Subject: Infrared robot toy, about 100,000 a year

We mould and assemble plastic toys in our own works. Our range lacks a small humanoid robot for children from six up, played with on hard indoor floors, and we'd like you to design one.

It should look like a serious machine in white, grey and black, with what seems to be a drive at every joint. By remote control it has to glide, steer and appear to walk, raise either arm through at least 100° in under a second, talk, light its eyes and hands, and fire three suction darts one by one. Crossing 2 m of floor may take 15 s. It must stand still on an 8° slope, arms up or down.

We already make the remote (38 kHz infrared) and the charging lead (5 V, 3.5 × 1.35 mm barrel plug). The robot runs at 3.7 V and should play for half an hour on a charge. Nothing may move while it charges.

It ships in our standard carton, 400 × 300 × 160 mm inside, with its arms down, and may weigh up to 1.2 kg.

Children will force the arms. A pull of 15 N at the end of an arm, or on a foot along the leg, must break nothing. The toy has to pass EN 71. Our own dart rules are a length of at least 57 mm and no more than 0.08 J of stored energy a shot. The launcher mustn't fire pencils or toothpicks.

The complete robot, without remote and lead, should cost us no more than US$14 to make, moulds aside. We have no paint line, so colours must come with the material. Our benches are manned by hand, and each driver holds one bit, so please don't mix screws.

The designer's answer:

## What the carton, the slope and the child decide

The carton allows 400 mm of height, so I make the robot 385 mm tall. I plan on 1.0 kg and a centre of mass about 178 mm up, 0 to 11 mm ahead of the middle depending on the arms. Both are estimates. Wheels 32 mm behind and 48 mm ahead then tip at atan(32/178) = 10° backward and atan(37/178) = 12° forward.

The launcher arm weighs about 130 g with darts. Taken at 100 mm from the shoulder, it needs 0.13 × 9.81 × 0.1 = 0.13 N m. A 15 N pull at the muzzle, 152 mm out, makes 2.3 N m, so the arm needs both an overload device and solid stops.

## Main choices

| Question | Chosen | Rejected, and why |
|---|---|---|
| Walking | Driven wheels in the soles, free-swinging legs | Lifting a foot: the other sole begins 52 − 41 = 11 mm from the middle, so the robot falls |
| Ankle | Kept level by a link | Fixed: at 12° of stride one axle rises 80 × sin 12° = 17 mm |
| Arm reduction | 348:1 | One spur stage fewer, 112:1: 1 mN m × 112 × 0.45 = 0.05 N m, too weak |
| Forced arm | Slipping clutch | Rigid train: 2.3 N m puts 190 N on a 12 mm pitch radius, over 200 MPa in plastic teeth |
| Elbow and spread | Set by hand, held by friction | Driven: four more motors and drivers, against the cost aim |
| Dart release | One motor, one cam | One actuator per barrel: three drivers instead of one |

## Walking without leg motors

Each foot has a size 130 motor, a worm and two gears: 28 × 26/10 = 73:1. At 9,500 rpm the 24 mm tyres turn at 130 rpm, or 0.16 m/s. Each foot gives 1 mN m × 73 × 0.45 = 0.033 N m, which is 2.7 N at the tyre. The 8° slope asks 1.4 N of the whole robot, and its braked idlers 1 N more.

The leg hangs on a 4 mm steel pin. A coil spring, fitted with 6.4 N and acting 15 mm above that pin, centres it. It yields at 6.4 × 15/146.5 = 0.7 N at the tyres. Pulsing the feet in turn therefore swings the legs, running both glides, and running one on past the 12° stop turns the robot.

The springs must also keep the robot from folding on the slope. That takes about 0.66 kg × 9.81 × sin 8° × 0.147 m = 0.13 N m, and the two give 0.19 N m.

An acetal link inside each leg, on 3 mm pins 16 mm ahead of the pivots, keeps the sole level. On a level floor the weight lies ahead of the pivots, so it takes up the play in one direction.

## Arms that lift, yield and stay put

The shoulder uses the same motor, worm and first gear as the foot. That saves moulds and purchasing lines. The train is 28 × 28/10 × 40/9 = 348:1, giving 0.157 N m at 164°/s against the 0.13 N m needed. The worm holds the arm without current.

The output gear is loose on its shaft and pressed into face ridges by a spring. At the top of the ridges the spring gives 29 N; on a 7 mm radius, with 45° flanks and friction of 0.2, the clutch slips at 29 × 7 × 1.5 = 0.3 N m. The last stage then carries 25 N on 5.9 mm of face. At module 0.6 and a form factor near 0.25 that is 28 MPa; at module 0.5 it would be 41 MPa.

Two lugs on the shoulder hub meet ribs in the torso at the ends of the 110° lift. They take the load once the clutch has slipped that far.

Spread and elbow turn on screw posts, with squeezed O-rings for friction and a curved key in a slot as the stop. The ribbed black drums there look like servo cases but are hollow mouldings.

## Three shots from one motor

Pushing a dart home drives a plunger back 12 mm until a latch drops behind its tail. The spring rises from 2.1 to 5.4 N, so a shot stores (2.1 + 5.4)/2 × 12 = 45 mJ. A one-lobe cam pushes the three latches out in turn. With 1.7 N from a latch's spring and 2 × 0.25 × 5.4 = 2.7 N of friction, it meets about 4.4 N at 4.6 mm, or 0.02 N m, and the N20 gear motor gives 0.06 N m. A small switch counts its steps.

Each dart is hollow and slides over a fixed post. The ring left open is about 1.5 mm wide at the pushers, too narrow for a 2 mm toothpick.

## Materials, colours and moulds

At 100,000 a year, steel moulds pay for almost every piece. With no paint line, each colour is a piece of its own. Shells split along a seam so that one core forms the hollow, with 1.8 mm walls and draft on posts and ribs. Side cores form the cross holes, the ear caps' lugs and the hollows of the darts.

| Pieces | Material | Process |
|---|---|---|
| Body, head, limb and foot shells | ABS | Injection moulding |
| Pelvis, links, brackets, drums, ankle blocks | ABS | Injection moulding, side cores for many cross holes |
| Gears, wheels, cam, latches, plungers, levelling links | Acetal | Injection moulding |
| Foot gearboxes, shoulder gearbox lids | Acetal, as their bores are the bearings | Injection moulding |
| Shoulder gearbox cases | ABS | Injection moulding |
| Output shaft | PA6, against acetal | Injection moulding |
| Visor, windows, lenses | Tinted PC | Injection moulding |
| Tyres | TPE | Injection moulding |
| Darts | PP shaft, TPE cup | Cup moulded onto the shaft |
| Axles | C10C steel | Cut, pointed and knurled |
| Springs | Spring steel | Coiled |
| Boards | FR4 | Reflow soldered |

Motors, worms, speaker, cell, switches, socket, pins and O-rings are bought. All 75 screws are 2.6 × 8 tapping screws.

## Current and wires

Four motors limited to 1 A each, the trigger motor and the lamps draw about 4.6 A at worst. The 800 mAh cell gives 8 A, its protection board 6 A and the resettable fuse 5 A. The slide switch, good for 3 A, connects the cell either to the gate of a MOSFET that feeds the drives or to the charger, never both.

Foot wires run down inside the legs. Lamp and launcher wires leave the waist in 4 mm sleeves that loop to the forearms, so they bypass the moving shoulder. Left and right loops have different plugs.

## From the soles up, and back in again

Each foot closes round its ankle block and gearbox. Drum, link, shin and thigh follow, then the pelvis closes on both legs. Main board, pelvis, head and arms go into the open front shell. The back, with cell and charger, closes last on five screws. Its power lead has a loop, so the back can lie 70 mm off while still plugged in.

## Check against the brief

- **Carton:** met. The robot is 385 mm tall and about 123 mm deep over the feet. With the arms spread 5° it is about 240 mm wide over the cable glands, which leaves 60 mm for the loops.
- **Mass:** 1.0 kg by estimate against 1.2 kg; not shown until the pieces' volumes and the bought parts' weights are added up.
- **Arm lift:** 110° against 100°, in about 0.7 s against 1 s by calculation; met if the elbow is straight. Hanging quite straight, the launcher would run 5 mm into the thigh before its lower stop. The slots in the shoulder links therefore start the spread at 5°, where a straight arm passes the thigh by about 3 mm; the carton has room for that. An elbow bent inward can still bring the forearm against the thigh and shorten the lift, so the controller times the arm from the upper stop, and the instructions tell the child to straighten the elbow first. That case stays open: either the elbow, which bends only inward, gives up nearly all its travel, or the buyer agrees to the instruction.
- **2 m in 15 s:** 12 s by calculation, met.
- **8° slope:** to be tested. By calculation it neither tips nor folds. Facing downhill with its arms up, though, the driven tyres carry only (48 − 11 − 25)/80 = 15% of the weight, or 1.5 N, and must hold 1.4 N. That is a grip of 0.93, more than I can count on from TPE on a smooth floor, so an O-ring on each front axle brakes the idlers by about 1 N in all, at the cost of some drive and running time. The tyres then need a grip of only (1.4 − 1)/1.5 = 0.27, or 0.4/0.86 = 0.47 if the centre of mass lies 5 mm further ahead than I estimate. Squeezed by a fifth between axle and seat, each ring presses with about 7 N; with a friction of 0.5 on a radius of 1.25 mm, that is 7 × 0.5 × 1.25/8 = 0.55 N at the idlers' rims. A cord 0.08 mm thinner or thicker halves or nearly doubles it, so the test must cover both. With the thin cord the tyres need 0.9/1.5 = 0.6, or 0.9/0.86 = 1.05 in the further case, which is too much. Before release the brake therefore needs rings gauged to a closer cord tolerance, or a spring in place of the squeeze.
- **Steering and walking look:** to be tested; both depend on floor grip. Against its braked idlers a stepping foot must push 0.7 + 0.5 = 1.2 N. Its tyres carry 2.9 N with the arms down and 2.3 N with them ahead, so they need a grip of 0.41 to 0.52, and with the thick cord up to about (0.7 + 1)/2.3 = 0.74.
- **3.7 V, half an hour:** the voltage is met. The time allows 0.8/0.5 = 1.6 A on average, to be tested.
- **Remote and charging lead:** met, with a 38 kHz receiver and a matching socket.
- **No movement while charging:** met by the switch.
- **15 N pulls:** to be tested. I estimate 3 N m for the lugs against 2.3 N m. A sideways pull on the arm is harder on the two keys that stop the spread: together they take 15 × 152/8.5 = 270 N. The bending at their roots must be worked out before the moulds are cut. A pull on a foot is mild: even if one 8.5 × 1.8 mm tongue of the ankle block took it all, 3 mm out, it would see 15 × 3 × 6/(8.5 × 1.8²) = 10 MPa.
- **Darts:** three, released one by one, 67 mm long against 57 mm and 0.045 J against 0.08 J, met.
- **Pencils and toothpicks:** blocked by the posts, to be tested.
- **EN 71:** to be tested.
- **Speech, lights, servo look, colours, one screw:** met by a 28 mm speaker with its amplifier, eye and lamp boards, ribbed drums and thigh blocks, coloured materials and a single screw size.
- **US$14:** not costed. Shared motors and gears, hand-set joints, dummy servos and no encoders serve it. The 75 screws work against it in labour. A priced parts list with assembly times has to settle it.

Two more trade-offs: play at the hip lets the body lean about 1°, and the joints have greased gears but no seals, so this is an indoor toy.

design.py (build123d, millimetres) builds the pieces and their assembly, and ends with product, the parts list, where each made piece names the folder of its shop programs. Its other words: bodies: what moves as one, the first standing still; joins: how the copies of a body hold; joints: a tree, each at 0 in the pose drawn; stops: copies that meet at the end of a range; loops: pins that close a linkage; couples: gears, screws, belts and cables; followers: pushed along until they touch; rolls: how it runs on the floor; springs: their two ends; cables: drawn only; order: each copy with the way it comes from, and how far; show: about six seconds of the product at work; along: threaded on before the wire is fixed; beside: lies by the product; yearly: how many are made in a year; spec: the ratings, loads, sizes and flows of such a product; drives: what moves each axis; tools: tool points with their payload. Part 1 of 4:

FILE: design.py
"""Remote-controlled toy humanoid with a three-dart launcher, without its remote and charging lead. It faces +y, and +x is its right."""

import functools
import math

from build123d import *


# Outlines are lists of corners (u, v) or (u, v, radius); half outlines run from top to bottom and are mirrored.
WALL = 1.8
RIB = 1.4
DRAFT = 0.7
PLAY = 0.15
LEAD = 0.3  # lead-in of posts, keys and eyes
BACK, FRONT = -1, 1
LEFT, RIGHT = -1, 1

# Screw posts for 2.6 tapping screws
PILOT_D, CLEAR_D, BOSS_D = 2.1, 2.8, 5.6
WELL_D, TUBE_D, WELL_FLOOR, SPIGOT = 5.2, 7.8, 1.6, 1.2
SEAT, HEAD_SEAT, TORSO_SEAT, ARM_SEAT, ELBOW_SEAT, THIGH_SEAT, SHIN_SEAT = -1.5, -2, 3, 4, 0.5, 1.5, 5  # where well and boss meet
CABLE_D = 4
WIRE_D, POWER_WIRE_D, TIE_W = 1.1, 1.6, 1.8
BOARD_T, BOARD_PILOT = 1.6, 6.9

SHOULDER_Z, SHOULDER_X, HEAD_Z = 288, 80, 350.5
UPPER_ARM = 58
HIP_X, HIP_Z, SPLAY = 31.3, 212.5, 2.4
KNEE, ANKLE = -88, -146.5
FOOT_X = 52
LIFT = {LEFT: 26, RIGHT: 35}
SPREAD = 26
BEND = {LEFT: 40, RIGHT: 28}
LIFT_RANGE, STRIDE = 110, 12
SPREAD_RANGE, BEND_RANGE = (5, 40), 60  # from 5 degrees on, a straight arm clears the thigh

# Head, about its centre
HEAD_R, HEAD_HALF, HEAD_ARC = 32.8, 32, 40.3
HEAD_SCREWS = [(0, 27.5), (-24.7, -15.5), (24.7, -15.5)]
HEAD_BAND = [(15, 28, 2), (12.6, 23, 8), (12.6, 3, 8), (17.3, -9, 4), (0, -17.3, 20)]
GRILLE_D, GRILLE_RINGS, GRILLE_Z = 2.3, (5.6, 10), 0.8
VISOR = [(0, 0, 9), (20.5, 19.5, 5), (27.5, 4, 14), (19, -17, 16), (0, -24, 22)]
VISOR_RIM, VISOR_LIP = 17, 1.2
BEZEL_W, BEZEL_H = 1.8, 0.6
CROWN = [(13.3, 38), (12, 22, 16), (0, 7, 2)]
CROWN_T, CROWN_PEGS = 2.1, (16, 24)
EAR_R, EAR_DOME_R, EAR_H = 18, 11, 6.5
EAR_SPIGOT = (5, 8)
NECK_D, NECK_PEG_D, NECK_PEGS = 22, 3.4, (19, 35.5, 44)  # pegs above the shoulder line
SPEAKER_D, SPEAKER_H, SPEAKER_Y = 28, 5, -26.5
EYE_BOARD = [(11, 21, 2), (19, 9, 2), (19, -7, 2), (13, -13, 2)]
EYE_SCREWS, EYE_PADS = [(-7, 17), (7, 17)], [(-1.8, -9.5), (1.8, -9.5)]

# Torso, about the middle of the shoulder line
TORSO = [(54.6, 31, 21), (52.6, -47, 62), (21, -87.5, 36)]
TORSO_CAP = {BACK: [(40, 17, 10), (38.5, -42, 44), (15, -73, 24)], FRONT: [(22, 4, 8), (21, -24, 22), (8, -38, 11)]}
TORSO_DEPTH, TORSO_FULL = {BACK: 29, FRONT: 37}, {BACK: 3, FRONT: 2.3}
TORSO_SCREWS = [(-43, 21), (43, 21), (-46, -26.5), (46, -26.5), (0, -62.5)]
SADDLE_HALF, SADDLE_Z = 26, 25.3
NAPE, NAPE_Y = [(37, 34), (26, 7, 2)], -25
NAPE_RIBS = (-26, -14, 0, 14, 26)
PACK, PACK_Y = [(0, 20, 120), (41, 13, 13), (39.5, -55, 14), (0, -70, 75)], -36
SHIELD, SHIELD_Y = [(47, 7.5, 14), (28, -30, 60), (0, -56, 21)], -42
PANEL, PANEL_Y = [(37, 2.5, 8), (21, -24, 50), (0, -45, 13)], -38
SWITCH_AT, SWITCH_WINDOW = (0, -5), (10.4, 6)
SWITCH_BODY, SWITCH_TRAVEL, SWITCH_PITCH = (12.8, 6.8, 6.1), 2.2, 4.7  # SS-12D10
SOCKET_AT, SOCKET_D, LAMP_AT = (0, -17.5), 5, (19, -17.5)
SCOOP, SCOOP_Y = [(22, 34), (16, 7, 4)], 29
BELLY, BELLY_CAP, BELLY_Y = [(37, -8, 12), (9, -79, 6)], [(17, -19, 6), (3.5, -48, 2.5)], 42
TRIM, TRIM_Y = [(19, -20, 5), (0, -48, 7)], 41
SENSORS, SENSOR_Y = [(29, 0, 8), (23, -8.5, 6)], 34.6
HUB_D, CABLE_Z = 19, -40.5
COLLAR_Y, COLLAR_TOP = (-22, 19), 30
MAIN_BOARD, MAIN_BOARD_Y, MAIN_BOARD_Z = (65, 48), 24.4, -20
MAIN_SCREWS = [(x, z) for x in (-15, 15) for z in (-20, 20)]  # about the board's middle
SWITCH_BOARD, SWITCH_BOARD_Y, SWITCH_BOARD_Z = (50, 25), -28.4, -9.5
SWITCH_SCREWS = [(-20, 6.5), (20, 6.5)]  # about the board's middle
PH, XH, VH = (2, 8), (2.5, 9.8), (3.96, 16.5)  # pitch and height of the plugs JST PH (2 A), XH (3 A) and VH (10 A)
SOCKETS = {"head": (0, 18, 4, PH), "left arm": (-4.4, 9, 2, XH), "right arm": (4.4, 9, 2, XH), "right loop": (0, 0.5, 5, PH),  # x, z about the main board's middle, pins, plug
           "left loop": (-4.7, -9, 3, PH), "power": (4.7, -9, 2, VH), "left foot": (-4.2, -18.5, 2, PH), "right foot": (4.2, -18.5, 2, PH)}
CELL_PADS, POWER_SOCKET = (-6, -2), (6, -2)  # about the switch board's middle
CELL, CELL_Y, CELL_Z = (42, 8, 30), -31.4, -39
STRAP, STRAP_Y = (59, 1.6, 16), CELL_Y + CELL[1] + 0.8  # leaves the cell room to swell
STRAP_SCREWS = [(x, CELL_Z - 1) for x in (-25.6, 25.6)]

# Pelvis, about the middle of the hip line
PELVIS_HALF, PELVIS_TOP, PELVIS_BOTTOM = 18, 17.5, -13.5
PELVIS = [(48.6, PELVIS_TOP, 16.5), (48.6, -6, 14), (45, -10.8), (36, -10.8), (24, -6), (0, PELVIS_BOTTOM - 2, 45)]
HIP_OPENING = (12.3, 14.3, 9)  # half width, height, corner radius
PELVIS_SCREWS = [(-8, -1), (8, -1)]
WAIST_SCREWS, WAIST_SEAT, WAIST_PEG_D = [(-9, 7), (9, 7)], PELVIS_HALF - SPIGOT, 6.2  # they fix the pelvis in the torso
HIP_SPRING_AT, HIP_SPRING_Y, HIP_SPRING_D = (-10.8, 15), (-9.5, 1.5), 5
HIP_TOWER = {BACK: 20.2, FRONT: 17.8}  # the spring's housing bridges the lever's slot and ties the outer arch on

# Arms: each about its upper pivot, hanging along -z
CHEEK_R, CHEEK_RIM, CHEEK_Y = 23.3, 19, 27.5
ARM_BOX, ARM_SCREW = (17.5, 22, -33), -27  # half width, half depth, end
ELBOW_R, ELBOW_RIM, ELBOW_Y = 17.3, 17, 22.3
SHOULDER_DRUM_R, ELBOW_DRUM_R, DRUM_HALF, DRUM_SKIRT = 19, 14.5, 13, -13
GROOVE_W, GROOVE_FLOOR, GROOVE_DEPTH = 3.6, 1.2, 1.8
FORK_IN, FORK_OUT, EYE_R, EYE_D = 13.35, 16.15, 12, 8.3
STOP_R, STOP_W, STOP_SPAN = 8.5, 3, 30  # the curved key that ends a fork's travel
RING_BORE, RING_CORD, RING_SEAT = 8, 1.5, 17.1
DRUM_BOSS_D, DRUM_BOSS_Y = 11.5, 13.4  # backs each eye against its friction ring
LUG_R, LUG_FLANK, LUG_L, LUG_STOP_X = (5, 9.2), 5, 3.3, (44.3, 46.6)  # lugs on the hub that end the lift
LINK_PLATE, HUB_END, SHAFT_END = (-23, -20.3), -33, -23.3
GLAND_D, GLAND_Z = 14, -37
TORSO_TIE_X, GLAND_TIE = 47, 3.8  # the ties that keep each sleeve from pulling out
LENS = 8

HAND = [(-15, -7, 4), (13, -7, 4), (19.5, -29, 14), (14.5, -53, 9), (-22, -59, 8), (-23.5, -25, 20)]
HAND_CAP = [(-9, -13, 2), (7, -13, 2), (9, -29, 7), (6.5, -47, 4), (-14, -52, 4), (-14, -26, 10)]
FIST = [(-20.5, -48, 3), (13, -44, 3), (14.5, -63, 7), (22, -70, 5), (21, -82, 7), (2, -87.5, 12), (-13.5, -79, 10)]
FIST_CAP = [(-15, -51, 2), (8, -49, 2), (10, -65, 9), (17.5, -72, 3), (17, -79, 4), (2, -83.5, 9), (-10, -76.5, 7)]
HAND_Y, FIST_Y = 19.5, 15
HAND_SCREWS = [(-2.6, -37), (-7.7, -74.5)]
GRIP_AT, GRIP_D = (4.5, -74.5), 11
HAND_GLAND_X, HAND_LENSES = -30, [(-25, -52), (20, -38)]
WRIST_LENS = [(-14.5, -50.5, 0.6), (-4, -44.5, 30), (7.5, -42.5, 0.6), (8.3, -47.3, 0.6), (-2.5, -49.4, 25), (-11.5, -54.5, 0.6)]
WRIST_LENS_Y = 15.5
HAND_LAMP_AT, LAUNCHER_LAMP_AT = (-2.4, -7, -59.5), (0, -16, -56)
LAMP_BOARD, LAMP_PEG, LAMP_PADS = (24, 11), 7, [(6.2, -1.8), (6.2, 1.8)]
CABLE_LOOP = {LEFT: [(-63.5, 4, 226), (-76, 15, 173), (-107.5, 30, 138.5), (-137.3, 42, 182)],
              RIGHT: [(69.5, 4, 226), (87.5, 18, 172.5), (120, 36, 143), (148.5, 51, 192)]}  # above the floor

LAUNCHER = [(0, -9), (16, -9), (25.2, -19, 8), (24.6, -57, 36), (20.5, -68.5)]
NOSE_R, NOSE_END, RING_R, RING_SEAT_R, RING_TOP, RING_END = 17, -82, 19.2, 17.6, -69, -73
LAUNCHER_GLAND_X, LAUNCHER_LENSES = 34, [(28.5, -57), (-28.5, -57)]
BARREL_R, BARREL_TURNS = 9.5, (90, 210, 330)
MUZZLE_R, MUZZLE_FACE, BARREL_END = 14.6, -89, -94
TRIGGER_Z, DECK_Z, LATCH_Z, LATCH_T, FLOOR_Z, CHAMBER_Z, CHAMBER_END = -39, -40.7, -43.85, 3, -44, -45.8, -71.2
BLOCK_R, BLOCK_FLAT, BLOCK_SCREW_R = 21.5, -19.5, 15.5
CAM_R, CAM_LIFT, LATCH_END, LATCH_POCKET, LATCH_HALF = 3.2, 1.4, 15.5, 20, 4
INDEX_TURN, INDEX_R, INDEX_Z, INDEX_BODY = 30, 3.3, -52.3, (5, 4, 4)  # the switch that counts the cam's steps
TAIL_FLAT, TAIL_CORNER = 1.8, 0.9  # the cam's three-cornered tail, which works it
CAM_NECK_D, CAM_NECK_END, TAIL_END = 5.6, -5.3, INDEX_Z - 2 - LATCH_Z
CAM_LEAD, CAM_POINT_D, CAM_POINT_END = 0.8, 2.4, TAIL_END - 2  # chamfer and point, which push the three sprung latches aside as the cam goes in
PLUNGER_Z, PLUNGER_HEAD, STROKE, OVERRUN = -70, 3.5, 12, 0.3
GATE_FLAT = 3.5  # on the plunger's head, it sinks the gate's vestige below the sliding rim
MUZZLE_SCREWS = (8, (150, 270))  # radius and directions
POST_D, POST_L, POST_BAR, POST_SPLIT = 3.75, 18, (11.2, 1.6, 2), (1.1, 11)  # the post in each barrel, over which the hollow dart slides
PUSHER_W, PUSHER_L = 2.2, PLUNGER_Z - CHAMBER_END + POST_BAR[2] + STROKE + OVERRUN
DART_D, DART_L, DART_BORE, DART_TUBE = 6, 60, 3.9, 36
CUP_D, CUP_H, CUP_GRIP = 16, 7, 9  # three cups just clear each other

# Legs, about the hip
PIVOT_D, PIVOT_Y, LINK_PIN_D, LINK_OFFSET = 4, -8, 3, (16, 4)  # hip and ankle pins lie behind the leg's middle and the link before it
LINK_AT = (PIVOT_Y + LINK_OFFSET[0], LINK_OFFSET[1])
LEG_PINS = {BACK: (PIVOT_Y, 0, PIVOT_D), FRONT: (*LINK_AT, LINK_PIN_D)}
LINK_BAR, LINK_FLANGE, LINK_EYE_D, LINK_HUBS = (3.9, 5.6), (8, 1.6), 6.2, (14, 11)
LINK_WAY, HIP_KEY, KNEE_KEY = (6.8, 11.9), (8, 12, 2.5, 1.6), (-83, 8, 2)  # half width, front; x from, to, half length, height; z, half length, height
PIN_RUNS, PIN_SITS, POST_HOLE, KNEE_HOLE = 0.1, 0.04, 8.2, 5  # close fits keep the robot upright on its links
BRACKET_HALF, BRACKET_Y, BRACKET_WEB, HIP_FORK = 11.8, 14, (-14.5, -17.95), (16.2, 18.6)
THIGH_POSTS, SHIN_POSTS = [(0, -32.5), (0, -60)], [(-2, -112), (-2, -124.5)]
BLOCK_Y, BLOCK_WALL, BLOCK_TOP, BLOCK_END = 16, 2.4, -18, -101.5
THIGH_BLOCK = [(15.9, BLOCK_TOP, 2.5), (15.9, -45), (14.8, -47), (14.8, BLOCK_END, 2.5)]
WING, RIB_PITCH = (20.3, -64, -76.5), 4.8
BLOCK_SCREWS = [(x, z) for x in (-10, 10) for z in (-23.5, -96)]
KNEE_SLOT, KNEE_PAD = (5.2, -56.7, -81.4), (-60.3, -77.7)
KNEE_CAP, KNEE_POCKETS = (7.2, -82.5, -98), (-4.4, 0, 4.4)
THIGH_COVER = [(-11, -20.5, 9), (13, -20.5, 9), (25, -46, 30), (27.5, -85.5, 3), (-14, -67, 5)]
THIGH_CAP = [(-9.5, -22, 7.5), (9, -22, 7.5), (11.5, -46, 20), (12, -72, 3), (-12.5, -65, 4)]
THIGH_X, THIGH_RIM, THIGH_BAND = 23.7, 20.8, -48
SHIN_BOX, SHIN_FORK, SHIN_Y = (14.8, -105, -130.6), (15.2, 18.6), 14
SHIN_COVER = [(-13, -74, 9), (9, -74, 9), (22, -106, 20), (22, -132, 14), (11.5, -157.5, 10), (-11.5, -157.5, 10), (-15, -130, 20)]
SHIN_CAP = [(-8, -81, 4.5), (4.5, -81, 4.5), (14, -107, 14), (14, -130, 9), (7, -150, 5), (-7, -150, 5), (-9.5, -130, 14)]
SHIN_X, SHIN_RIM, SHIN_BAND = 28, 20.5, (-108, -128)
ANKLE_DRUM_R, ANKLE_DRUM_HALF, ANKLE_SKIRT, ANKLE_DECK, ANKLE_FORK = 14, 14.4, -13.65, -13.7, (14.7, 18.2)
ANKLE_WALLS = (6.4, 8)  # inside the drum, they bear the link's pin close to the link

# Right foot, about the floor under its seam
FOOT_HALF, SOLE_Z, SKIRT_Z = 41, 3.2, 14
FOOT = [(0, -56, 66, 41), (12, -53.6, 63.8, 39.8), (22, -50, 60.6, 37), (30, -45.5, 56.8, 32.6), (36, -41, 52.8, 27), (39.5, -37.5, 49.5, 21.5), (41, -35, 47, 17)]  # x, heel, toe, top
HEEL_PANEL, TOE_CAP_Y, RELIEF = [(0, 31.5), (19, 31, 8), (33, 15), (0, 14.5)], 34, 0.5
FOOT_SCREWS = [(-51, 9.5), (60.5, 9.5)]
TOE_RIDGE = (17, 20, 40, 56)
ANKLE_BLOCK = [(-31, 46.5, 1), (8, 45.5, 1), (11.5, 35), (-11, 35), (-20.5, 21), (-33, 21)]
ANKLE_Y, ANKLE_SCREWS = 22, [(-26, 40), (4.5, 40)]
WHEEL_D, RIM_D, IDLER_D, WHEEL_X, WHEEL_W = 24, 20, 16, 12.2, 7
AXLE_D, AXLE_L, AXLE_Y, IDLER_Y = 2.5, 47, -32, 48
BRAKE_BORE, BRAKE_CORD, BRAKE_SEAT, BRAKE_X = 2.5, 1, (4.1, 1.5), WHEEL_X + WHEEL_W + 1.15  # the O-ring that brakes the idlers, and its seat's diameter and depth
TONGUE_X, TONGUE_T = 15, 1.7  # holds the ankle block's outer end
TYRE_STRETCH, TYRE_LUGS, TYRE_LUG = 0.03, 8, (3, 0.7)  # width and height of a lug

# Gearing
MODULE, PINION_SHIFT, BACKLASH = 0.5, 0.3, 0.08
WHEEL_TEETH, PINION_TEETH, AXLE_TEETH = 28, 10, 26
LAST_MODULE, LAST_SHIFT, LAST_TEETH, OUTPUT_TEETH, LAST_FACE, OUTPUT_FACE = 0.6, 0.4, 9, 40, 7.2, 6.5  # the shoulder's last stage: under 30 MPa when the clutch slips
GEAR_FACE, PINION_FACE, GEAR_PIN_D = 3, 5, 2
WORM_D, WORM_L, WORM_START = 6, 10, 2.8  # pitch diameter, length, distance from the motor
MOTOR_D, MOTOR_FLATS, MOTOR_L, MOTOR_BOSS, MOTOR_TAGS = 20.1, 15.1, 25, 6.1, 6.6  # size 130
CASE_WALL = 1.6
ARM_CASE = [(-21.6, 14.6, 4), (16.6, 14.6, 4), (16.6, -50.5, 2), (-7.6, -50.5, 2), (-7.6, -29, 1), (-21.6, -29, 4)]
ARM_CASE_X, ARM_WORM_X, ARM_CASE_SCREWS = (10.6, 34), 20, [(-17.6, 10.6), (12.6, 10.6), (-17.6, -25)]
ARM_GEAR_TURNS = (216, -46)  # directions from the output to the second gear, and on to the first
CLUTCH_X, CLUTCH_TEETH, CLUTCH_H, SHAFT_D, SHAFT_FLATS = (17.5, 27, 31), 12, 0.8, 8, 6
CAP_X, CAP_D, CAP_SOCKET_D = (12.9, 14.8, 16), 9, 4.6  # the clutch cap's end, its screw's seat and the shaft's end
FOOT_CASE = [(-41.3, 2.9, 6), (-14, 2.9, 2), (-11.5, 5.5, 1), (12, 5.5, 4), (12, 34.85, 2), (-18, 34.85, 2), (-29, 28.7, 2), (-41.3, 23.2, 4.5)]
FOOT_CASE_X, FOOT_CASE_SCREWS, FOOT_CASE_PEGS = (-9.35, 7.7), [(-37.6, 20.5), (8, 9.5)], [(-12, 12), (5, 16.7)]
FOOT_GEAR_TURN, AXLE_GEAR_X = 5, 2.2


def polar(radius, degrees, about=(0, 0)):
    return about[0] + radius * math.cos(math.radians(degrees)), about[1] + radius * math.sin(math.radians(degrees))


def centres(teeth):
    """Distance from a pinion to a wheel of so many teeth."""
    return MODULE * ((teeth + PINION_TEETH) / 2 + PINION_SHIFT) + 0.05


WORM_CENTRES = (MODULE * WHEEL_TEETH + WORM_D) / 2 + 0.05
ARM_GEAR_2 = polar(LAST_MODULE * ((OUTPUT_TEETH + LAST_TEETH) / 2 + LAST_SHIFT), ARM_GEAR_TURNS[0])
ARM_GEAR_1 = polar(centres(WHEEL_TEETH), ARM_GEAR_TURNS[1], ARM_GEAR_2)
ARM_GEARS = [(*ARM_GEAR_1, ARM_WORM_X - GEAR_FACE / 2), (*ARM_GEAR_2, ARM_WORM_X + GEAR_FACE / 2 + 1.2)]
ARM_MOTOR = (ARM_GEAR_1[0] + WORM_CENTRES, ARM_GEAR_1[1] - WORM_START - WORM_L / 2)
AXLE_AT = (AXLE_Y, WHEEL_D / 2)
FOOT_GEAR = (*polar(centres(AXLE_TEETH), FOOT_GEAR_TURN, AXLE_AT), -GEAR_FACE / 2)
FOOT_MOTOR = (FOOT_GEAR[0] + WORM_START + WORM_L / 2, FOOT_GEAR[1] + WORM_CENTRES)

LEG_IN_PELVIS = Pos(HIP_X, 0, 0) * Rot(0, -SPLAY, 0)
ANKLE_IN_FOOT = Pos(-FOOT_X, 0, HIP_Z) * LEG_IN_PELVIS * Pos(0, 0, ANKLE)
FOOT_IN_ANKLE = ANKLE_IN_FOOT.inverse()
PELVIS_IN_TORSO = Pos(0, 0, HIP_Z - SHOULDER_Z)
WAIST_IN_TORSO = [(x, z + HIP_Z - SHOULDER_Z) for x, z in WAIST_SCREWS]


# Features. Each runs along an axis; u and v are the other two coordinates in their usual order.


def spot(axis, u, v, h):
    return Vector(*{"x": (h, u, v), "y": (u, h, v), "z": (u, v, h)}[axis])


def both(half):
    """A whole outline from its right half."""
    return [*half, *((-u, *rest) for u, *rest in reversed(half) if u)]


def rect(u0, u1, v0, v1, radius=0):
    return [(u0, v0, radius), (u1, v0, radius), (u1, v1, radius), (u0, v1, radius)]


def outline(axis, corners, h, inset=0):
    """The closed wire through the corners, moved inward by inset."""
    given = [Vector(c[0], c[1]) for c in corners]
    count = len(given)
    hand = math.copysign(1, sum(given[k - 1].cross(given[k]).Z for k in range(count)))
    ways = [(given[(k + 1) % count] - given[k]).normalized() for k in range(count)]
    turns = [math.atan2(ways[k - 1].cross(ways[k]).Z, ways[k - 1].dot(ways[k])) for k in range(count)]
    inward = [Vector(-w.Y, w.X) * hand for w in ways]
    points = [given[k] + (inward[k - 1] + inward[k]) * (inset / (1 + math.cos(turns[k]))) for k in range(count)]
    radii = [max(c[2] - inset * math.copysign(1, t * hand), 0.4) if len(c) > 2 and c[2] else 0 for c, t in zip(corners, turns)]
    runs = [r * math.tan(abs(t) / 2) for r, t in zip(radii, turns)]
    fits = [min(1, ((points[(k + 1) % count] - points[k]).length - 0.3) / max(runs[k] + runs[(k + 1) % count], 1e-9)) for k in range(count)]
    runs = [runs[k] * min(fits[k - 1], fits[k]) for k in range(count)]
    edges, at = [], lambda p: spot(axis, p.X, p.Y, h)
    for k in range(count):
        start, end, after = points[k] - ways[k - 1] * runs[k], points[k] + ways[k] * runs[k], (k + 1) % count
        if runs[k]:
            crest = points[k] + (ways[k] - ways[k - 1]).normalized() * runs[k] * math.tan(abs(turns[k]) / 4)
            edges.append(Edge.make_three_point_arc(at(start), at(crest), at(end)))
        edges.append(Edge.make_line(at(end), at(points[after] - ways[k] * runs[after])))
    return Wire(edges)


def drafted(sketch, axis, h0, h1, draft):
    """An extrusion that narrows from h0 to h1 (widens, if draft is negative)."""
    way = spot(axis, 0, 0, h1 - h0)
    solid = Solid.extrude(sketch, way)
    if draft:
        sides = [face for face in solid.faces() if abs(face.normal_at().dot(way.normalized())) < 0.5]
        solid = solid.draft(sides, Plane(spot(axis, 0, 0, h0), z_dir=way), draft)
    return solid


def slab(axis, corners, h0, h1, draft=DRAFT, inset=0, edge=0):
    """A drafted outline, its far edge rounded."""
    solid = drafted(Face(outline(axis, corners, h0, inset)), axis, h0, h1, draft)
    if edge > 0:
        solid = solid.fillet(edge, solid.faces().sort_by(Axis((0, 0, 0), spot(axis, 0, 0, h1 - h0)))[-1].edges())
    return solid


def twin(axis, corners, half, **how):
    """A slab drafted both ways from its middle."""
    return slab(axis, corners, 0, half, **how) + slab(axis, corners, 0, -half, **how)


def turned(axis, profile, u=0, v=0, inset=0):
    """A revolved profile of (radius, height) corners."""
    if inset:
        whole = Face(outline("y", both(profile), 0, inset))
        face = (whole & Solid.make_box(200, 2, 400, Plane((0, -1, -200)))).faces()[0]
    else:
        face = Face(outline("y", profile, 0))
    seam = spot(axis, *polar(1, 197), 0)
    return Solid.revolve(face, 360, Axis.Z).moved(Plane(spot(axis, u, v, 0), seam, spot(axis, 0, 0, 1)).location)


def peg(axis, u, v, d, h0, h1, draft=DRAFT):
    """A round pin of diameter d at h0."""
    return turned(axis, [(0, h0), (d / 2, h0), (d / 2 - abs(h1 - h0) * math.tan(math.radians(draft)), h1), (0, h1)], u, v)


def blend(base, cap, share):
    return [tuple(a + (b - a) * share for a, b in zip(p, q)) for p, q in zip(base, cap)]


def dome(axis, base, cap, h0, h1, full, inset=0):
    """A loft that swells from the base outline to the cap; full: 2 is an ellipse, 5 nearly square."""
    rise, wires = abs(h1 - h0) - inset, []
    lean = max(math.dist(p[:2], q[:2]) for p, q in zip(base, cap))
    curve = [(1 - math.cos(t) ** (2 / full), math.sin(t) ** (2 / full)) for t in (math.pi / 2 * (k / 400) ** 2 for k in range(393))]
    run = [0]
    for a, b in zip(curve, curve[1:]):
        run.append(run[-1] + math.hypot((b[0] - a[0]) * max(lean, rise / 2), (b[1] - a[1]) * rise))
    for k in range(11):
        share, high = curve[min(range(len(run)), key=lambda i: abs(run[i] - run[-1] * k / 10))]
        wires.append(outline(axis, blend(base, cap, share), h0 + math.copysign(high * rise, h1 - h0), inset + high * rise * math.tan(math.radians(1))))
    return Solid.make_loft(wires)


def beyond(axis, h0, h1):
    """All that lies between two heights."""
    return slab(axis, rect(-150, 150, -150, 150), h0, h1, 0)


def clipped(features, form, axis, side):
    """Posts and ribs of the shell on that side, ended inside its wall."""
    room = form + beyond(axis, 0, -side * 60)
    return [solid for feature in features for solid in (feature & room).solids()]


def post(axis, u, v, d, tip, root, draft=0.55):
    """A pin with a lead-in at its tip, widening toward its root."""
    way, wide = math.copysign(1, root - tip), d / 2 + abs(root - tip) * math.tan(math.radians(draft))
    return turned(axis, [(0, tip), (d / 2 - LEAD, tip), (d / 2, tip + way * LEAD), (wide, root), (0, root)], u, v)


def eye(axis, u, v, d, face):
    """Half of a cross hole, from the middle out through that face, where it has a lead-in."""
    way, r, past = math.copysign(1, face), d / 2, 0.05
    return turned(axis, [(0, 0), (r, 0), (r, face - way * LEAD), (r + LEAD + past, face + way * past), (r + LEAD + past, way * 60), (0, way * 60)], u, v)


def tube(axis, u, v, seat, out):
    """The tube round a screw's well, from beyond the seat out to the wall."""
    return post(axis, u, v, TUBE_D, seat - math.copysign(SPIGOT, out - seat), out)


def well(axis, u, v, seat, out):
    """The well for a screw's head, its clearance hole, and the recess that centres the boss."""
    way, wide = math.copysign(1, out - seat), WELL_D / 2 + abs(out - seat) * math.tan(math.radians(0.55))
    floor, recess = seat + way * WELL_FLOOR, BOSS_D / 2 + 0.1
    mouth = [(0, seat - way * 2), (recess + LEAD + 0.05, seat - way * 2), (recess + LEAD + 0.05, seat - way * (SPIGOT + 0.05)), (recess, seat - way * (SPIGOT - LEAD))]
    return turned(axis, [*mouth, (recess, seat), (CLEAR_D / 2, seat), (CLEAR_D / 2, floor), (WELL_D / 2, floor), (wide, out), (0, out)], u, v)


def boss(axis, u, v, seat, out):
    return post(axis, u, v, BOSS_D, seat, out)


def pilot(axis, u, v, seat, end, d=PILOT_D, draft=0.55):
    """A cored hole with a lead-in."""
    way, tip = math.copysign(1, end - seat), d / 2 - abs(end - seat) * math.tan(math.radians(draft))
    return turned(axis, [(0, seat - way * 0.1), (d / 2 + 0.4, seat - way * 0.1), (d / 2, seat + way * 0.3), (tip, end), (0, end)], u, v)


def bore(axis, u, v, seat, end, d):
    """A straight seat for a pin."""
    return pilot(axis, u, v, seat, end, d, 0)


def bridge(axis, u, v, turn, wide, h0, h1):
    """Fills the slit between a post and the wall that lies in that direction."""
    corners = [polar(reach, turn, polar(way * wide / 2, turn + 90, (u, v))) for reach, way in ((0, -1), (9, -1), (9, 1), (0, 1))]
    return slab(axis, corners, h0, h1, -0.55)


def arc_bar(axis, radius, first, last, wide, h0, h1, draft=0):
    """A bar with round ends, bent about the axis between two angles."""
    half = wide / 2
    at = lambda r, a: spot(axis, *polar(r, a), h0)
    tip = lambda a, way: spot(axis, *polar(half, a + 90 * way, polar(radius, a)), h0)
    inner, outer, mid = radius - half, radius + half, (first + last) / 2
    arcs = [(at(inner, first), at(inner, mid), at(inner, last)), (at(inner, last), tip(last, 1), at(outer, last)),
            (at(outer, last), at(outer, mid), at(outer, first)), (at(outer, first), tip(first, -1), at(inner, first))]
    return drafted(Face(Wire([Edge.make_three_point_arc(*arc) for arc in arcs])), axis, h0, h1, draft)


def arc_slot(axis, radius, first, last, pin, h0, h1):
    """The slot in which a pin of that diameter travels between two angles."""
    short = math.degrees((PLAY - 0.03) / radius)
    return arc_bar(axis, radius, first + short, last - short, pin + 2 * PLAY, h0, h1)


def mirrored(piece):
    with BuildPart() as other:
        add(mirror_of(piece))
    return other.part


def mirror_of(shape):
    return shape.mirror(Plane.YZ)


CUT = Mode.SUBTRACT


# Head


def head_ball(inset):
    arc, drop = HEAD_ARC - inset, HEAD_ARC - HEAD_R
    end = HEAD_HALF + 0.5
    rim = math.sqrt(arc**2 - end**2) - drop
    profile = Wire([Edge.make_three_point_arc((-end, -rim, 0), (0, drop - arc, 0), (end, -rim, 0)), *Wire.make_polygon([(end, -rim, 0), (end, 0, 0), (-end, 0, 0), (-end, -rim, 0)], close=False).edges()])
    return Solid.revolve(Face(profile).rotate(Axis.X, 90), 360, Axis.X)


@functools.cache
def head_form(side, inset):
    return head_ball(inset) & slab("y", rect(inset - HEAD_HALF, HEAD_HALF - inset, -45, 45), 0, side * 45)


def head_notches(side):
    """Openings in the seam for the ear caps and the neck."""
    ears = slab("y", rect(-40, 40, -EAR_SPIGOT[1] - PLAY, EAR_SPIGOT[1] + PLAY), -side, side * (EAR_SPIGOT[0] + PLAY))
    return [ears, peg("z", 0, 0, NECK_D + 2 * PLAY, -40, -28.9, 0)]


def neck_peg(side, z, reach):
    """Enters the collar's tube."""
    web = slab("y", rect(-RIB / 2, RIB / 2, z, z + reach), side * (NECK_D / 2 + 0.4), side * 40, -0.5)
    return post("y", 0, z, NECK_PEG_D, side * (NECK_D / 2 - 3), side * 40) + web


def make_head_back():
    with BuildPart() as shell:
        add(head_form(BACK, 0))
        add(head_ball(-0.45) & slab("y", both(HEAD_BAND), 0, -40))
        add(head_form(BACK, WALL), mode=CUT)
        speaker_seat = turned("y", [(12, -40), (12, SPEAKER_Y), (SPEAKER_D / 2 + 0.05, SPEAKER_Y), (SPEAKER_D / 2 + 0.15, -24), (15.4, -24), (15.7, -40)], 0, GRILLE_Z)
        low, high = (z + SHOULDER_Z - HEAD_Z for z in NECK_PEGS[1:])  # two pegs keep the head upright on the collar
        inner = [speaker_seat, neck_peg(BACK, low, -4) + neck_peg(BACK, high, low - high), *(tube("y", *at, HEAD_SEAT, -40) for at in HEAD_SCREWS)]
        add(clipped(inner, head_form(BACK, WALL / 2), "y", BACK))
        add([*head_notches(BACK), *(well("y", *at, HEAD_SEAT, -40) for at in HEAD_SCREWS)], mode=CUT)
        with BuildSketch(Plane.XZ.offset(28)):
            with Locations((0, GRILLE_Z)):
                Circle(GRILLE_D / 2)
                for ring in GRILLE_RINGS:
                    with PolarLocations(ring, 8):
                        Circle(GRILLE_D / 2)
        extrude(amount=8, mode=CUT)
    return shell.part


def visor_window():
    return slab("y", both(VISOR), VISOR_RIM, 36, inset=-0.12)


def make_head_front():
    with BuildPart() as shell:
        add(head_form(FRONT, 0))
        add(head_ball(-BEZEL_H) & slab("y", both(VISOR), VISOR_RIM - 1, 40, inset=-BEZEL_W))
        add(head_form(FRONT, WALL), mode=CUT)
        inner = [neck_peg(FRONT, NECK_PEGS[1] + SHOULDER_Z - HEAD_Z, -4), *(boss("y", *at, HEAD_SEAT, 40) for at in HEAD_SCREWS), *(boss("y", *at, VISOR_RIM, 40) for at in EYE_SCREWS)]
        add(clipped(inner, head_form(FRONT, WALL / 2), "y", FRONT))
        add(head_notches(FRONT), mode=CUT)
        add(visor_window(), mode=CUT)
        add([pilot("y", *at, HEAD_SEAT, 13.5) for at in HEAD_SCREWS] + [pilot("y", *at, VISOR_RIM, 25) for at in EYE_SCREWS], mode=CUT)
        add([peg("y", 0, z, 2.8, 17, 40, 0) for z in CROWN_PEGS], mode=CUT)
    return shell.part


def visor_room(inset):
    return head_ball(1.3 - inset) & slab("y", both(VISOR), VISOR_RIM, 40, inset=1.3 - inset)


def make_visor():
    with BuildPart() as visor:
        add(head_ball(-0.3) & slab("y", both(VISOR), VISOR_RIM, 40))
        add(head_ball(WALL + 0.06) & slab("y", both(VISOR), VISOR_RIM, 40, inset=-VISOR_LIP))
        add(visor_room(0), mode=CUT)
    return visor.part


def make_crown():
    with BuildPart() as crown:
        add(head_ball(-CROWN_T) & slab("y", both(CROWN), 0, 40))
        add(head_ball(-0.05), mode=CUT)
        for z in CROWN_PEGS:
            surface = math.sqrt(HEAD_R**2 - z**2)
            add(peg("y", 0, z, 2.5, surface - 3.5, surface + 1.5, -0.5))
    return crown.part


def ear_room(grow):
    return slab("x", rect(-EAR_SPIGOT[0], EAR_SPIGOT[0], -EAR_SPIGOT[1], EAR_SPIGOT[1], 2), -4, 3.2 + grow, inset=1.4 - grow)


def make_ear_cap():
    """About the middle of its seat, facing +x."""
    wide, high = EAR_SPIGOT
    with BuildPart() as ear:
        add(turned("x", [(0, 0), (EAR_R, 0), (EAR_R - 0.3, 1.5, 0.8), (EAR_DOME_R + 3, 2.8), (EAR_DOME_R + 0.3, 2.9), (EAR_DOME_R - 0.5, 4.4, 2), (4, EAR_H, 12), (0, EAR_H)]))
        add(peg("x", 27, 0, 26, -1, 2.9, 0), mode=CUT)  # scallop toward the face
        add(slab("x", rect(-wide, wide, -high, high, 2), 0, -3.5))
        add(slab("x", rect(-2.8, 2.8, -high - 2.2, high + 2.2), -WALL - 0.25, -3.5, 0))  # lugs
        add(ear_room(0), mode=CUT)
    return ear.part


def collar_room(grow):
    return slab("z", rect(PLAY - SADDLE_HALF, SADDLE_HALF - PLAY, *COLLAR_Y, 6), SADDLE_Z, COLLAR_TOP - 1.5 + grow, 3, 1.5 - grow, 1.4 + grow)


def make_neck_collar():
    """About the middle of the shoulder line."""
    low, high, r = NECK_PEGS[0] - 4.5, NECK_PEGS[-1] + 4.5, NECK_D / 2
    with BuildPart() as collar:
        add(slab("z", rect(PLAY - SADDLE_HALF, SADDLE_HALF - PLAY, *COLLAR_Y, 6), SADDLE_Z, COLLAR_TOP, 3, edge=2.8))
        add(collar_room(0), mode=CUT)
        add(turned("z", [(0, low), (r - 0.6, low), (r - 0.17, low + 0.5), (r, COLLAR_TOP - 1), (r - 0.19, high - 0.5), (r - 0.6, high), (0, high)]))
        add(peg("z", 0, 0, NECK_D - 3.4, low, high, 0.6), mode=CUT)
        add(collar_holes(), mode=CUT)
    return collar.part


def collar_holes():
    return [peg("y", 0, z, NECK_PEG_D + PLAY, -60, 60, 0) for z in NECK_PEGS]


# Torso


@functools.cache
def torso_form(side, inset):
    """The body of one torso shell: its skin at inset 0, its room at inset WALL."""
    form = dome("y", both(TORSO), both(TORSO_CAP[side]), 0, side * TORSO_DEPTH[side], TORSO_FULL[side], inset)
    form -= slab("y", rect(-SADDLE_HALF, SADDLE_HALF, SADDLE_Z, 50), -side, side * 45, -DRAFT, -inset)
    if side == BACK:
        form -= slab("y", both(NAPE), -35, NAPE_Y + inset, 8, -inset)
        form += slab("y", both(PACK), -22, PACK_Y + inset, 30, inset * 1.15, 3 - inset)
        form += slab("y", both(SHIELD), -26, SHIELD_Y + inset, 10, inset, 2.4 - inset)
        return form - slab("y", both(PANEL), SHIELD_Y - 0.2, PANEL_Y + inset, 20, -inset, 1 + inset)
    form -= slab("y", both(SCOOP), 40, SCOOP_Y - inset, 15, -inset, 1.5 + inset)
    form += dome("y", both(BELLY), both(BELLY_CAP), 20, BELLY_Y, 2.2, inset)
    form += slab("y", both(TRIM), 34, BELLY_Y + 1.2 - inset, 12, inset - 5.2, 1.2 - inset)
    form -= slab("y", both(TRIM), TRIM_Y - inset, 46, -1, -inset - 0.1)
    return form - [peg("y", x, z, d + 0.2 + 2 * inset, SENSOR_Y - inset, 42, -1) for x, z, d in SENSORS]


def torso_notches(side):
    """Openings in the seam for the neck, the shoulder hubs, the arm cables and the pelvis."""
    hips = PELVIS_IN_TORSO * slab("y", both([PELVIS[0], (PELVIS[0][0], -30)]), -side, side * (PELVIS_HALF + PLAY), inset=-0.08)  # the walls sit on the pelvis's shoulders
    rounds = [peg("z", 0, 0, NECK_D + 2 * PLAY, 21, 30, 0)]
    rounds += [peg("x", 0, z, d, way * (SHOULDER_X + HUB_END), way * 60, 0) for way in (LEFT, RIGHT) for z, d in ((0, HUB_D + 2 * PLAY), (CABLE_Z, CABLE_D + 0.4))]
    return [hips, *rounds]


def gearbox_ribs(side):
    """Ribs that hold each shoulder gearbox by its flank, its lid and its nose."""
    rim, ribs = ARM_CASE_X[1], []
    for way in (LEFT, RIGHT):
        flank = ARM_CASE[1][0] if way == side else -ARM_CASE[0][0]
        saddle = slab("y", rect(way * (rim + WALL + PLAY), way * (rim + WALL + PLAY + RIB), -11, 11), 0.1 * side, side * 45, -0.5).moved(Pos(way * 0.2, 0, 0))
        ribs.append(saddle - peg("x", 0, 0, 12.3, way * 30, way * 45, 0))
        ribs += [slab("y", rect(way * (rim - 1), way * (rim - 1 + RIB), z0, z1), side * (flank + 1.4), side * 45, -0.5) for z0, z1 in ((-24, -15), (5.5, 10.5))]
    return ribs


def lug_flank(along, turn, off):
    """A point of a hub lug's flank, whose face looks toward turn and lies that far off the axis."""
    return polar(along, turn + 90, polar(off, turn))


LUG_LEAN = LIFT_RANGE - 89  # so that the flank meets its upper stop along the draw


def lift_stops(side):
    """A rib between the two lugs of each shoulder hub, tied to a screw post."""
    face, (inner, outer) = LUG_FLANK - 0.07, LUG_STOP_X
    screw = abs(TORSO_SCREWS[0 if side == FRONT else 2][1]) - 0.8
    corner = face * math.tan(math.radians((89 - LUG_LEAN) / 2))
    edge = [lug_flank(LUG_R[1], LUG_LEAN, face), lug_flank(corner, LUG_LEAN, face), lug_flank(-44, 89, face), (44, screw + 0.4), (4.8, screw), (4.7, 16)]
    profile = slab("x", [(side * y, side * z) for y, z in edge], -60, 60, 0)
    return [profile & slab("y", rect(way * inner, way * outer, -30, 30), 0, side * 45, -0.5) for way in (LEFT, RIGHT)]


def switch_holes():
    (x, z), (wide, high) = SWITCH_AT, SWITCH_WINDOW
    return [slab("y", rect(x - wide / 2, x + wide / 2, z - high / 2, z + high / 2, 0.6), -40, -35, 0), peg("y", *SOCKET_AT, SOCKET_D + 0.3, -40, -35, 0), peg("y", *LAMP_AT, 3.3, -40, -35, 0)]


def cell_pocket():
    """Ribs on all four sides of the cell and under its tape, and bosses for its strap."""
    long, thick, high = CELL
    rib = lambda x0, x1, z0, z1, y=CELL_Y + thick - 2: slab("y", rect(x0, x1, CELL_Z + z0, CELL_Z + z1), y, -45, -0.5)
    pocket = [rib(-8, 8, -high / 2 - 0.4 - RIB, -high / 2 - 0.4)]
    for way, at in zip((LEFT, RIGHT), STRAP_SCREWS):
        pocket.append(rib(way * (long / 2 + 0.8), way * (long / 2 + 0.8 + RIB), -8, 8) + boss("y", *at, STRAP_Y, -45))
        pocket += [rib(way * 9, way * 15, high / 2 + 0.4, high / 2 + 1.6), rib(way * 6, way * 8, 2 - high / 2, high / 2 - 2, CELL_Y - 1)]
    return pocket


def make_torso_back():
    board = [(x, SWITCH_BOARD_Z + z) for x, z in SWITCH_SCREWS]
    board_face, peg_tip = SWITCH_BOARD_Y - BOARD_T, 2.5 - PELVIS_HALF
    with BuildPart() as shell:
        add(torso_form(BACK, 0))
        add([slab("y", rect(x - 1.2, x + 1.2, 14, 20.5, 0.8), NAPE_Y + 0.5, NAPE_Y - 1.3, 8) for x in NAPE_RIBS])
        add(torso_form(BACK, WALL), mode=CUT)
        add(torso_notches(BACK), mode=CUT)
        inner = [neck_peg(BACK, NECK_PEGS[0], 5.2), *gearbox_ribs(BACK), *lift_stops(BACK), *(tube("y", *at, TORSO_SEAT, -45) for at in TORSO_SCREWS), *(boss("y", *at, board_face, -45) for at in board)]
        inner += [bridge("y", x, z, 90 - math.copysign(45, x), 7, 0, -45) for x, z in TORSO_SCREWS[:2]]
        inner += [*cell_pocket(), *(post("y", *at, WAIST_PEG_D, peg_tip, -45) for at in WAIST_IN_TORSO)]
        add(clipped(inner, torso_form(BACK, WALL / 2), "y", BACK))
        add([*(well("y", *at, TORSO_SEAT, -45) for at in TORSO_SCREWS), *(pilot("y", *at, board_face, board_face - BOARD_PILOT) for at in board), *switch_holes()], mode=CUT)
        add([pilot("y", *at, STRAP_Y, CELL_Y - 2) for at in STRAP_SCREWS] + [peg("y", *at, WAIST_PEG_D - 3, peg_tip + 0.1, -26) for at in WAIST_IN_TORSO], mode=CUT)
    return shell.part


def make_torso_front():
    board = [(x, MAIN_BOARD_Z + z) for x, z in MAIN_SCREWS]
    board_face = MAIN_BOARD_Y + BOARD_T
    with BuildPart() as shell:
        add(torso_form(FRONT, 0))
        add(torso_form(FRONT, WALL), mode=CUT)
        add(torso_notches(FRONT), mode=CUT)
        inner = [neck_peg(FRONT, NECK_PEGS[0], 5.2), *gearbox_ribs(FRONT), *lift_stops(FRONT), *(boss("y", *at, TORSO_SEAT, 45) for at in TORSO_SCREWS), *(boss("y", *at, board_face, 45) for at in board)]
        inner += [boss("y", *at, WAIST_SEAT, 45) for at in WAIST_IN_TORSO]
        add(clipped(inner, torso_form(FRONT, WALL / 2), "y", FRONT))
        add([pilot("y", *at, TORSO_SEAT, end) for at, end in zip(TORSO_SCREWS, (19.5, 19.5, 18.5, 18.5, 21))], mode=CUT)
        add([pilot("y", *at, board_face, 34) for at in board] + [pilot("y", *at, WAIST_SEAT, 26) for at in WAIST_IN_TORSO], mode=CUT)
        add(peg("y", *SENSORS[0][:2], 5.5, 31, 40, 0), mode=CUT)  # light path to the receiver
    return shell.part


def make_cell_strap():
    """Shuts the cell's pocket."""
    (long, thick, high), z = STRAP, STRAP_SCREWS[0][1]
    with BuildPart() as strap:
        add(slab("y", rect(-long / 2, long / 2, z - high / 2, z + high / 2, 3), STRAP_Y, STRAP_Y + thick))
        add([peg("y", *at, CLEAR_D, STRAP_Y - 1, STRAP_Y + 3, 0) for at in STRAP_SCREWS], mode=CUT)
    return strap.part


def make_chest_trim():
    with BuildPart() as trim:
        add(dome("y", both(TRIM), blend(both(TRIM), [(0, -29, 0)] * 3, 0.45), 0, 3.4, 2.6))
    return trim.part


def sensor_window(d):
    with BuildPart() as window:
        add(turned("y", [(0, 0), (d / 2, 0), (d / 2 - 0.05, 2.6, 1.2), (0, 3.1)]))
    return window.part


def make_receiver_window():
    return sensor_window(SENSORS[0][2])


def make_chest_window():
    return sensor_window(SENSORS[1][2])


# Pelvis


def pelvis_room(side):
    return slab("y", both([(14.4, PELVIS_TOP + 2), (14.4, -7, 3), (0, PELVIS_BOTTOM + 0.5, 28)]), -side, side * (PELVIS_HALF - WALL))


def hip_opening(side):
    half, top, corner = HIP_OPENING
    return LEG_IN_PELVIS * slab("y", both([(half, top, corner), (half, -25)]), -side, side * (PELVIS_HALF + 3.5), 0.55)


def hip_pockets(side):
    """The seat for the centring spring, and ways for the bracket's lever and the wires."""
    (x, z), end = HIP_SPRING_AT, HIP_SPRING_Y[side == FRONT]
    pockets = [peg("y", x, z, HIP_SPRING_D + 0.4, -side, end), slab("y", rect(x - 1.4, x + 1.4, 4, 25), -side, {BACK: -16.2, FRONT: 13.4}[side], 0.5),
               slab("y", rect(x, x + 2.4, 8, z - 1), -side, end - side * 0.1), slab("y", rect(0.5, 5.5, 12, 20), -side, side * 2.6)]
    return [LEG_IN_PELVIS * pocket for pocket in pockets]


def pin_slot(side):
    """The slot, open to the seam, that takes the hip pin in the back half and the link's pin in the front half."""
    y, z, d = LEG_PINS[side]
    half = (d + PIN_SITS) / 2
    slot = slab("x", [(-side, z - half - 0.1), (y + side * half, z - half, half - 0.2), (y + side * half, z + half, half - 0.2), (-side, z + half + 0.1)], -16, 16, 0)
    return LEG_IN_PELVIS * (slot & slab("y", rect(-15.3, 15.3, -10, 10), -side, side * 12))

def pin_fingers(side):
    """They reach across the seam and shut the other half's slot."""
    y, z, d = LEG_PINS[-side]
    return [LEG_IN_PELVIS * slab("y", rect(way * 12.5, way * 14.9, z - d / 2 + 0.2, z + d / 2 - 0.2), side, y + side * (d / 2 + 0.05), 0.5) for way in (-1, 1)]


def pelvis_pockets(side):
    pockets = [hip_opening(side), *hip_pockets(side), pin_slot(side)]
    return [*pockets, *map(mirror_of, pockets)]


def pelvis_half(side):
    x, z = HIP_SPRING_AT
    with BuildPart() as half:
        add(slab("y", both(PELVIS), 0, side * PELVIS_HALF, edge=2))
        tower = LEG_IN_PELVIS * slab("y", rect(x - 4.4, x + 4.4, z - 5, z + 4.6, 3), 0, side * HIP_TOWER[side])
        add([tower, mirror_of(tower)])
        add(pelvis_room(side), mode=CUT)
        for pocket in pelvis_pockets(side):
            add(pocket, mode=CUT)
        post_z = TORSO_SCREWS[-1][1] + SHOULDER_Z - HIP_Z
        add(slab("y", rect(-4.2, 4.2, post_z - 4.2, 30, 4), 0, side * 20, 0), mode=CUT)  # clears the torso's lowest screw post
        for finger in pin_fingers(side):
            add([finger, mirror_of(finger)])
        if side == BACK:
            add([tube("y", *at, SEAT, 0.6 - PELVIS_HALF) for at in PELVIS_SCREWS])
            add([well("y", *at, SEAT, -20) for at in PELVIS_SCREWS], mode=CUT)
            add([eye("y", *at, WAIST_PEG_D + PLAY, -PELVIS_HALF) for at in WAIST_SCREWS], mode=CUT)  # for the driver, then for the back shell's pegs
        else:
            add([boss("y", *at, SEAT, PELVIS_HALF - 0.6) for at in PELVIS_SCREWS])
            add([peg("y", *at, TUBE_D, PELVIS_HALF - 1, WAIST_SEAT - WELL_FLOOR) for at in WAIST_SCREWS])
            add([pilot("y", *at, SEAT, 15) for at in PELVIS_SCREWS] + [well("y", *at, WAIST_SEAT, 12) for at in WAIST_SCREWS], mode=CUT)
    return half.part


def make_pelvis_back():
    return pelvis_half(BACK)


def make_pelvis_front():
    return pelvis_half(FRONT)


# Arms


def drum_profile(r, skirt, y):
    flare = r - skirt * math.tan(math.radians(2 * DRAFT))
    return Wire([Edge.make_three_point_arc((-r, y, 0), (0, y, r), (r, y, 0)), *Wire.make_polygon([(r, y, 0), (flare, y, skirt), (-flare, y, skirt), (-r, y, 0)], close=False).edges()])


def drum_body(radius, half, skirt, inset):
    """A barrel about y on a skirt that is open below."""
    return Solid.extrude(Face(drum_profile(radius - inset, skirt, -30)), (0, 60, 0)) & slab("z", rect(-30, 30, -half, half), skirt, radius + 1, 0.55)


def groove_steps(middle, deep):
    """Place and depth at each corner of a groove's section."""
    return [(middle - GROOVE_W / 2, -0.3), (middle - GROOVE_FLOOR / 2, deep), (middle + GROOVE_FLOOR / 2, deep), (middle + GROOVE_W / 2, -0.3)]


def drum_room(radius, half, skirt, grow):
    return drum_body(radius, half - 1.5 + grow, skirt, GROOVE_DEPTH + 1.3 - grow)


def ribbed_drum(radius, half, skirt, ribs, holes, bosses=(), walls=()):
    """A dummy servo case."""
    pitch = (2 * half + 2) / ribs
    with BuildPart() as drum:
        add(drum_body(radius, half, skirt, 0))
        for k in range(1, ribs):
            steps = groove_steps((k - ribs / 2) * pitch, GROOVE_DEPTH)
            floor = Solid.make_loft([drum_profile(radius - deep, skirt, y) for y, deep in steps], ruled=True)
            add(slab("z", rect(-25, 25, steps[0][0] + 0.05, steps[-1][0] - 0.05), skirt + 2, radius + 1, 0) - floor, mode=CUT)
        for one in bosses:
            add(one)
        add(drum_room(radius, half, skirt, 0), mode=CUT)
        for one in walls:
            add(one)
        for hole in holes:
            add(hole, mode=CUT)
    return drum.part


def key_arc(first=0, last=0):
    """Radius and end angles of the stop key, swung through those angles."""
    return STOP_R, first - 90 - STOP_SPAN / 2, last - 90 + STOP_SPAN / 2


def arm_drum_holes(side):
    return [eye("y", 0, 0, EYE_D, side * DRUM_BOSS_Y), arc_bar("y", *key_arc(), STOP_W + PLAY, 0, side * 60)]


def arm_drum(radius):
    bosses = [peg("y", 0, 0, DRUM_BOSS_D, side * (DRUM_HALF - 0.5), side * DRUM_BOSS_Y, 20) for side in (BACK, FRONT)]
    return ribbed_drum(radius, DRUM_HALF, DRUM_SKIRT, 5, arm_drum_holes(BACK) + arm_drum_holes(FRONT), bosses)


def make_shoulder_drum():
    return arm_drum(SHOULDER_DRUM_R)


def make_elbow_drum():
    return arm_drum(ELBOW_DRUM_R)


def shoulder_link_holes(side):
    return [eye("y", 0, 0, EYE_D, side * (FORK_OUT - 0.1)), arc_slot("y", *key_arc(*SPREAD_RANGE), STOP_W, 0, side * 60)]


def shaft_section(h0, h1, grow):
    """The output shaft's end with its two flats, narrowing toward h1."""
    half = SHAFT_FLATS / 2 + grow
    return peg("x", 0, 0, SHAFT_D - 0.2 + 2 * grow, h0, h1, 0.5) & slab("x", rect(-9, 9, -half, half), h0, h1, 0.5)


def make_shoulder_link():
    """About the spread axis, its hub toward -x."""
    back, face = LINK_PLATE
    with BuildPart() as link:
        add(slab("x", rect(-FORK_OUT - 0.1, FORK_OUT + 0.1, -EYE_R - 0.4, EYE_R + 0.4), back, EYE_R + 1, 0.55))
        add(peg("y", 0, 0, 2 * EYE_R, -20, 20, 0) + slab("y", rect(back, 0, -15, 15), -20, 20, 0), mode=Mode.INTERSECT)
        add(slab("x", rect(-FORK_IN + 0.05, FORK_IN - 0.05, -20, 20), face, EYE_R + 2, -0.55), mode=CUT)
        add(turned("x", [(0, back), (HUB_D / 2, back), (HUB_D / 2 - 0.1, HUB_END + 0.5), (HUB_D / 2 - 0.6, HUB_END), (HUB_D / 2 - 1.7, HUB_END), (HUB_D / 2 - 1.8, back - 0.3),
                         (5.7, back - 0.3), (5.6, HUB_END), (0, HUB_END)]))
        flank = [lug_flank(r / math.cos(math.radians(LUG_LEAN)) - LUG_FLANK * math.tan(math.radians(LUG_LEAN)), LUG_LEAN, LUG_FLANK) for r in LUG_R[::-1]]
        add([Rot(turn, 0, 0) * slab("x", both(flank), back, HUB_END - LUG_L, 0.55) for turn in (0, 180)])
        add(shaft_section(HUB_END, SHAFT_END, 0.05), mode=CUT)
        add([peg("x", 0, 0, WELL_D + 0.2, SHAFT_END + WELL_FLOOR, face + 1, 0), peg("x", 0, 0, CLEAR_D, HUB_END, face, 0)], mode=CUT)
        for side in (BACK, FRONT):
            add(shoulder_link_holes(side), mode=CUT)
    return link.part


def elbow_link_holes(side):
    return [eye("y", 0, z, EYE_D, side * (FORK_OUT - PLAY)) for z in (0, UPPER_ARM + ARM_SCREW)] + [arc_slot("y", *key_arc(-BEND_RANGE), STOP_W, 0, side * 60)]


def elbow_link_seam(side, half=0.3):
    """The fine line down the middle of each cheek."""
    return slab("y", rect(-half, half, EYE_R + 2, UPPER_ARM + ARM_BOX[2] + 0.5), side * (FORK_OUT - 0.5), side * 60, 0)


def make_elbow_link():
    """About the elbow axis, reaching up into the upper arm."""
    web, top = UPPER_ARM + ARM_BOX[2] - 0.5, UPPER_ARM + ARM_SCREW + 7
    half = [(0, web + 1.2), (FORK_IN + 0.1, web + 1.2), (FORK_IN + 0.1, top + 1), (FORK_OUT - 0.15, top + 1), (FORK_OUT - 0.15, -EYE_R - 1), (FORK_IN + 0.1, -EYE_R - 1), (FORK_IN + 0.1, web - 1.2, 1), (0, web - 1.2)]
    with BuildPart() as link:
        add(twin("x", both(half[1:-1]), EYE_R))
        add(peg("y", 0, 0, 2 * EYE_R - 0.02, -20, 20, 0) + slab("y", both([(EYE_R + 1, top - 1, 7), (EYE_R + 1, 0)]), -20, 20, 0), mode=Mode.INTERSECT)
        for side in (BACK, FRONT):
            add([*elbow_link_holes(side), elbow_link_seam(side)], mode=CUT)
    return link.part


def cheek(side, radius, high, inset):
    return turned("y", [(0, side * high), (radius - 0.1, side * (high - 1.6), 4), (radius + 0.25, -side * 3), (0, -side * 3)], inset=inset) - beyond("y", 0, -side * 5)


def cheek_notch(side, rim):
    """The gap under a cheek in which drum and fork lie."""
    return slab("y", rect(-40, 40, DRUM_SKIRT - 0.35, 40), -side, side * rim)


def pivot_post(side, x, z, seat, shoulder):
    """A screw post that also bears in a fork's eye, with a shoulder behind it."""
    journal = tube("y", x, z, seat, -40) if side == BACK else boss("y", x, z, seat, 12) + post("y", x, z, TUBE_D + 0.15, 10.5, 40)
    return journal + peg("y", x, z, 11.2, side * shoulder, side * 40, -0.5)


def stop_key(side):
    """Keys the drum and ends the fork's travel, with a web to the pivot post."""
    web = slab("y", rect(-1.1, 1.1, -STOP_R, -4.5), side * (RING_SEAT + 0.3), side * 40, -0.5)
    key = arc_bar("y", *key_arc(), STOP_W - 0.05, side * (DRUM_HALF - 1.6), side * 40, -0.5)
    return key.chamfer(LEAD, None, key.faces().sort_by(Axis((0, 0, 0), (0, side, 0)))[0].edges()) + web


@functools.cache
def upper_arm_form(side, inset):
    wide, deep, end = ARM_BOX
    return cheek(side, CHEEK_R, CHEEK_Y, inset) + slab("y", rect(-wide, wide, end, -5, 4), 0, side * (deep - inset), inset=inset, edge=3 - inset)


def upper_arm_notches(side):
    return [cheek_notch(side, CHEEK_RIM), slab("y", rect(-EYE_R - 0.2, EYE_R + 0.2, ARM_BOX[2] - 3, ARM_BOX[2] + 2.6), -side, side * (FORK_OUT + PLAY), 0.5)]
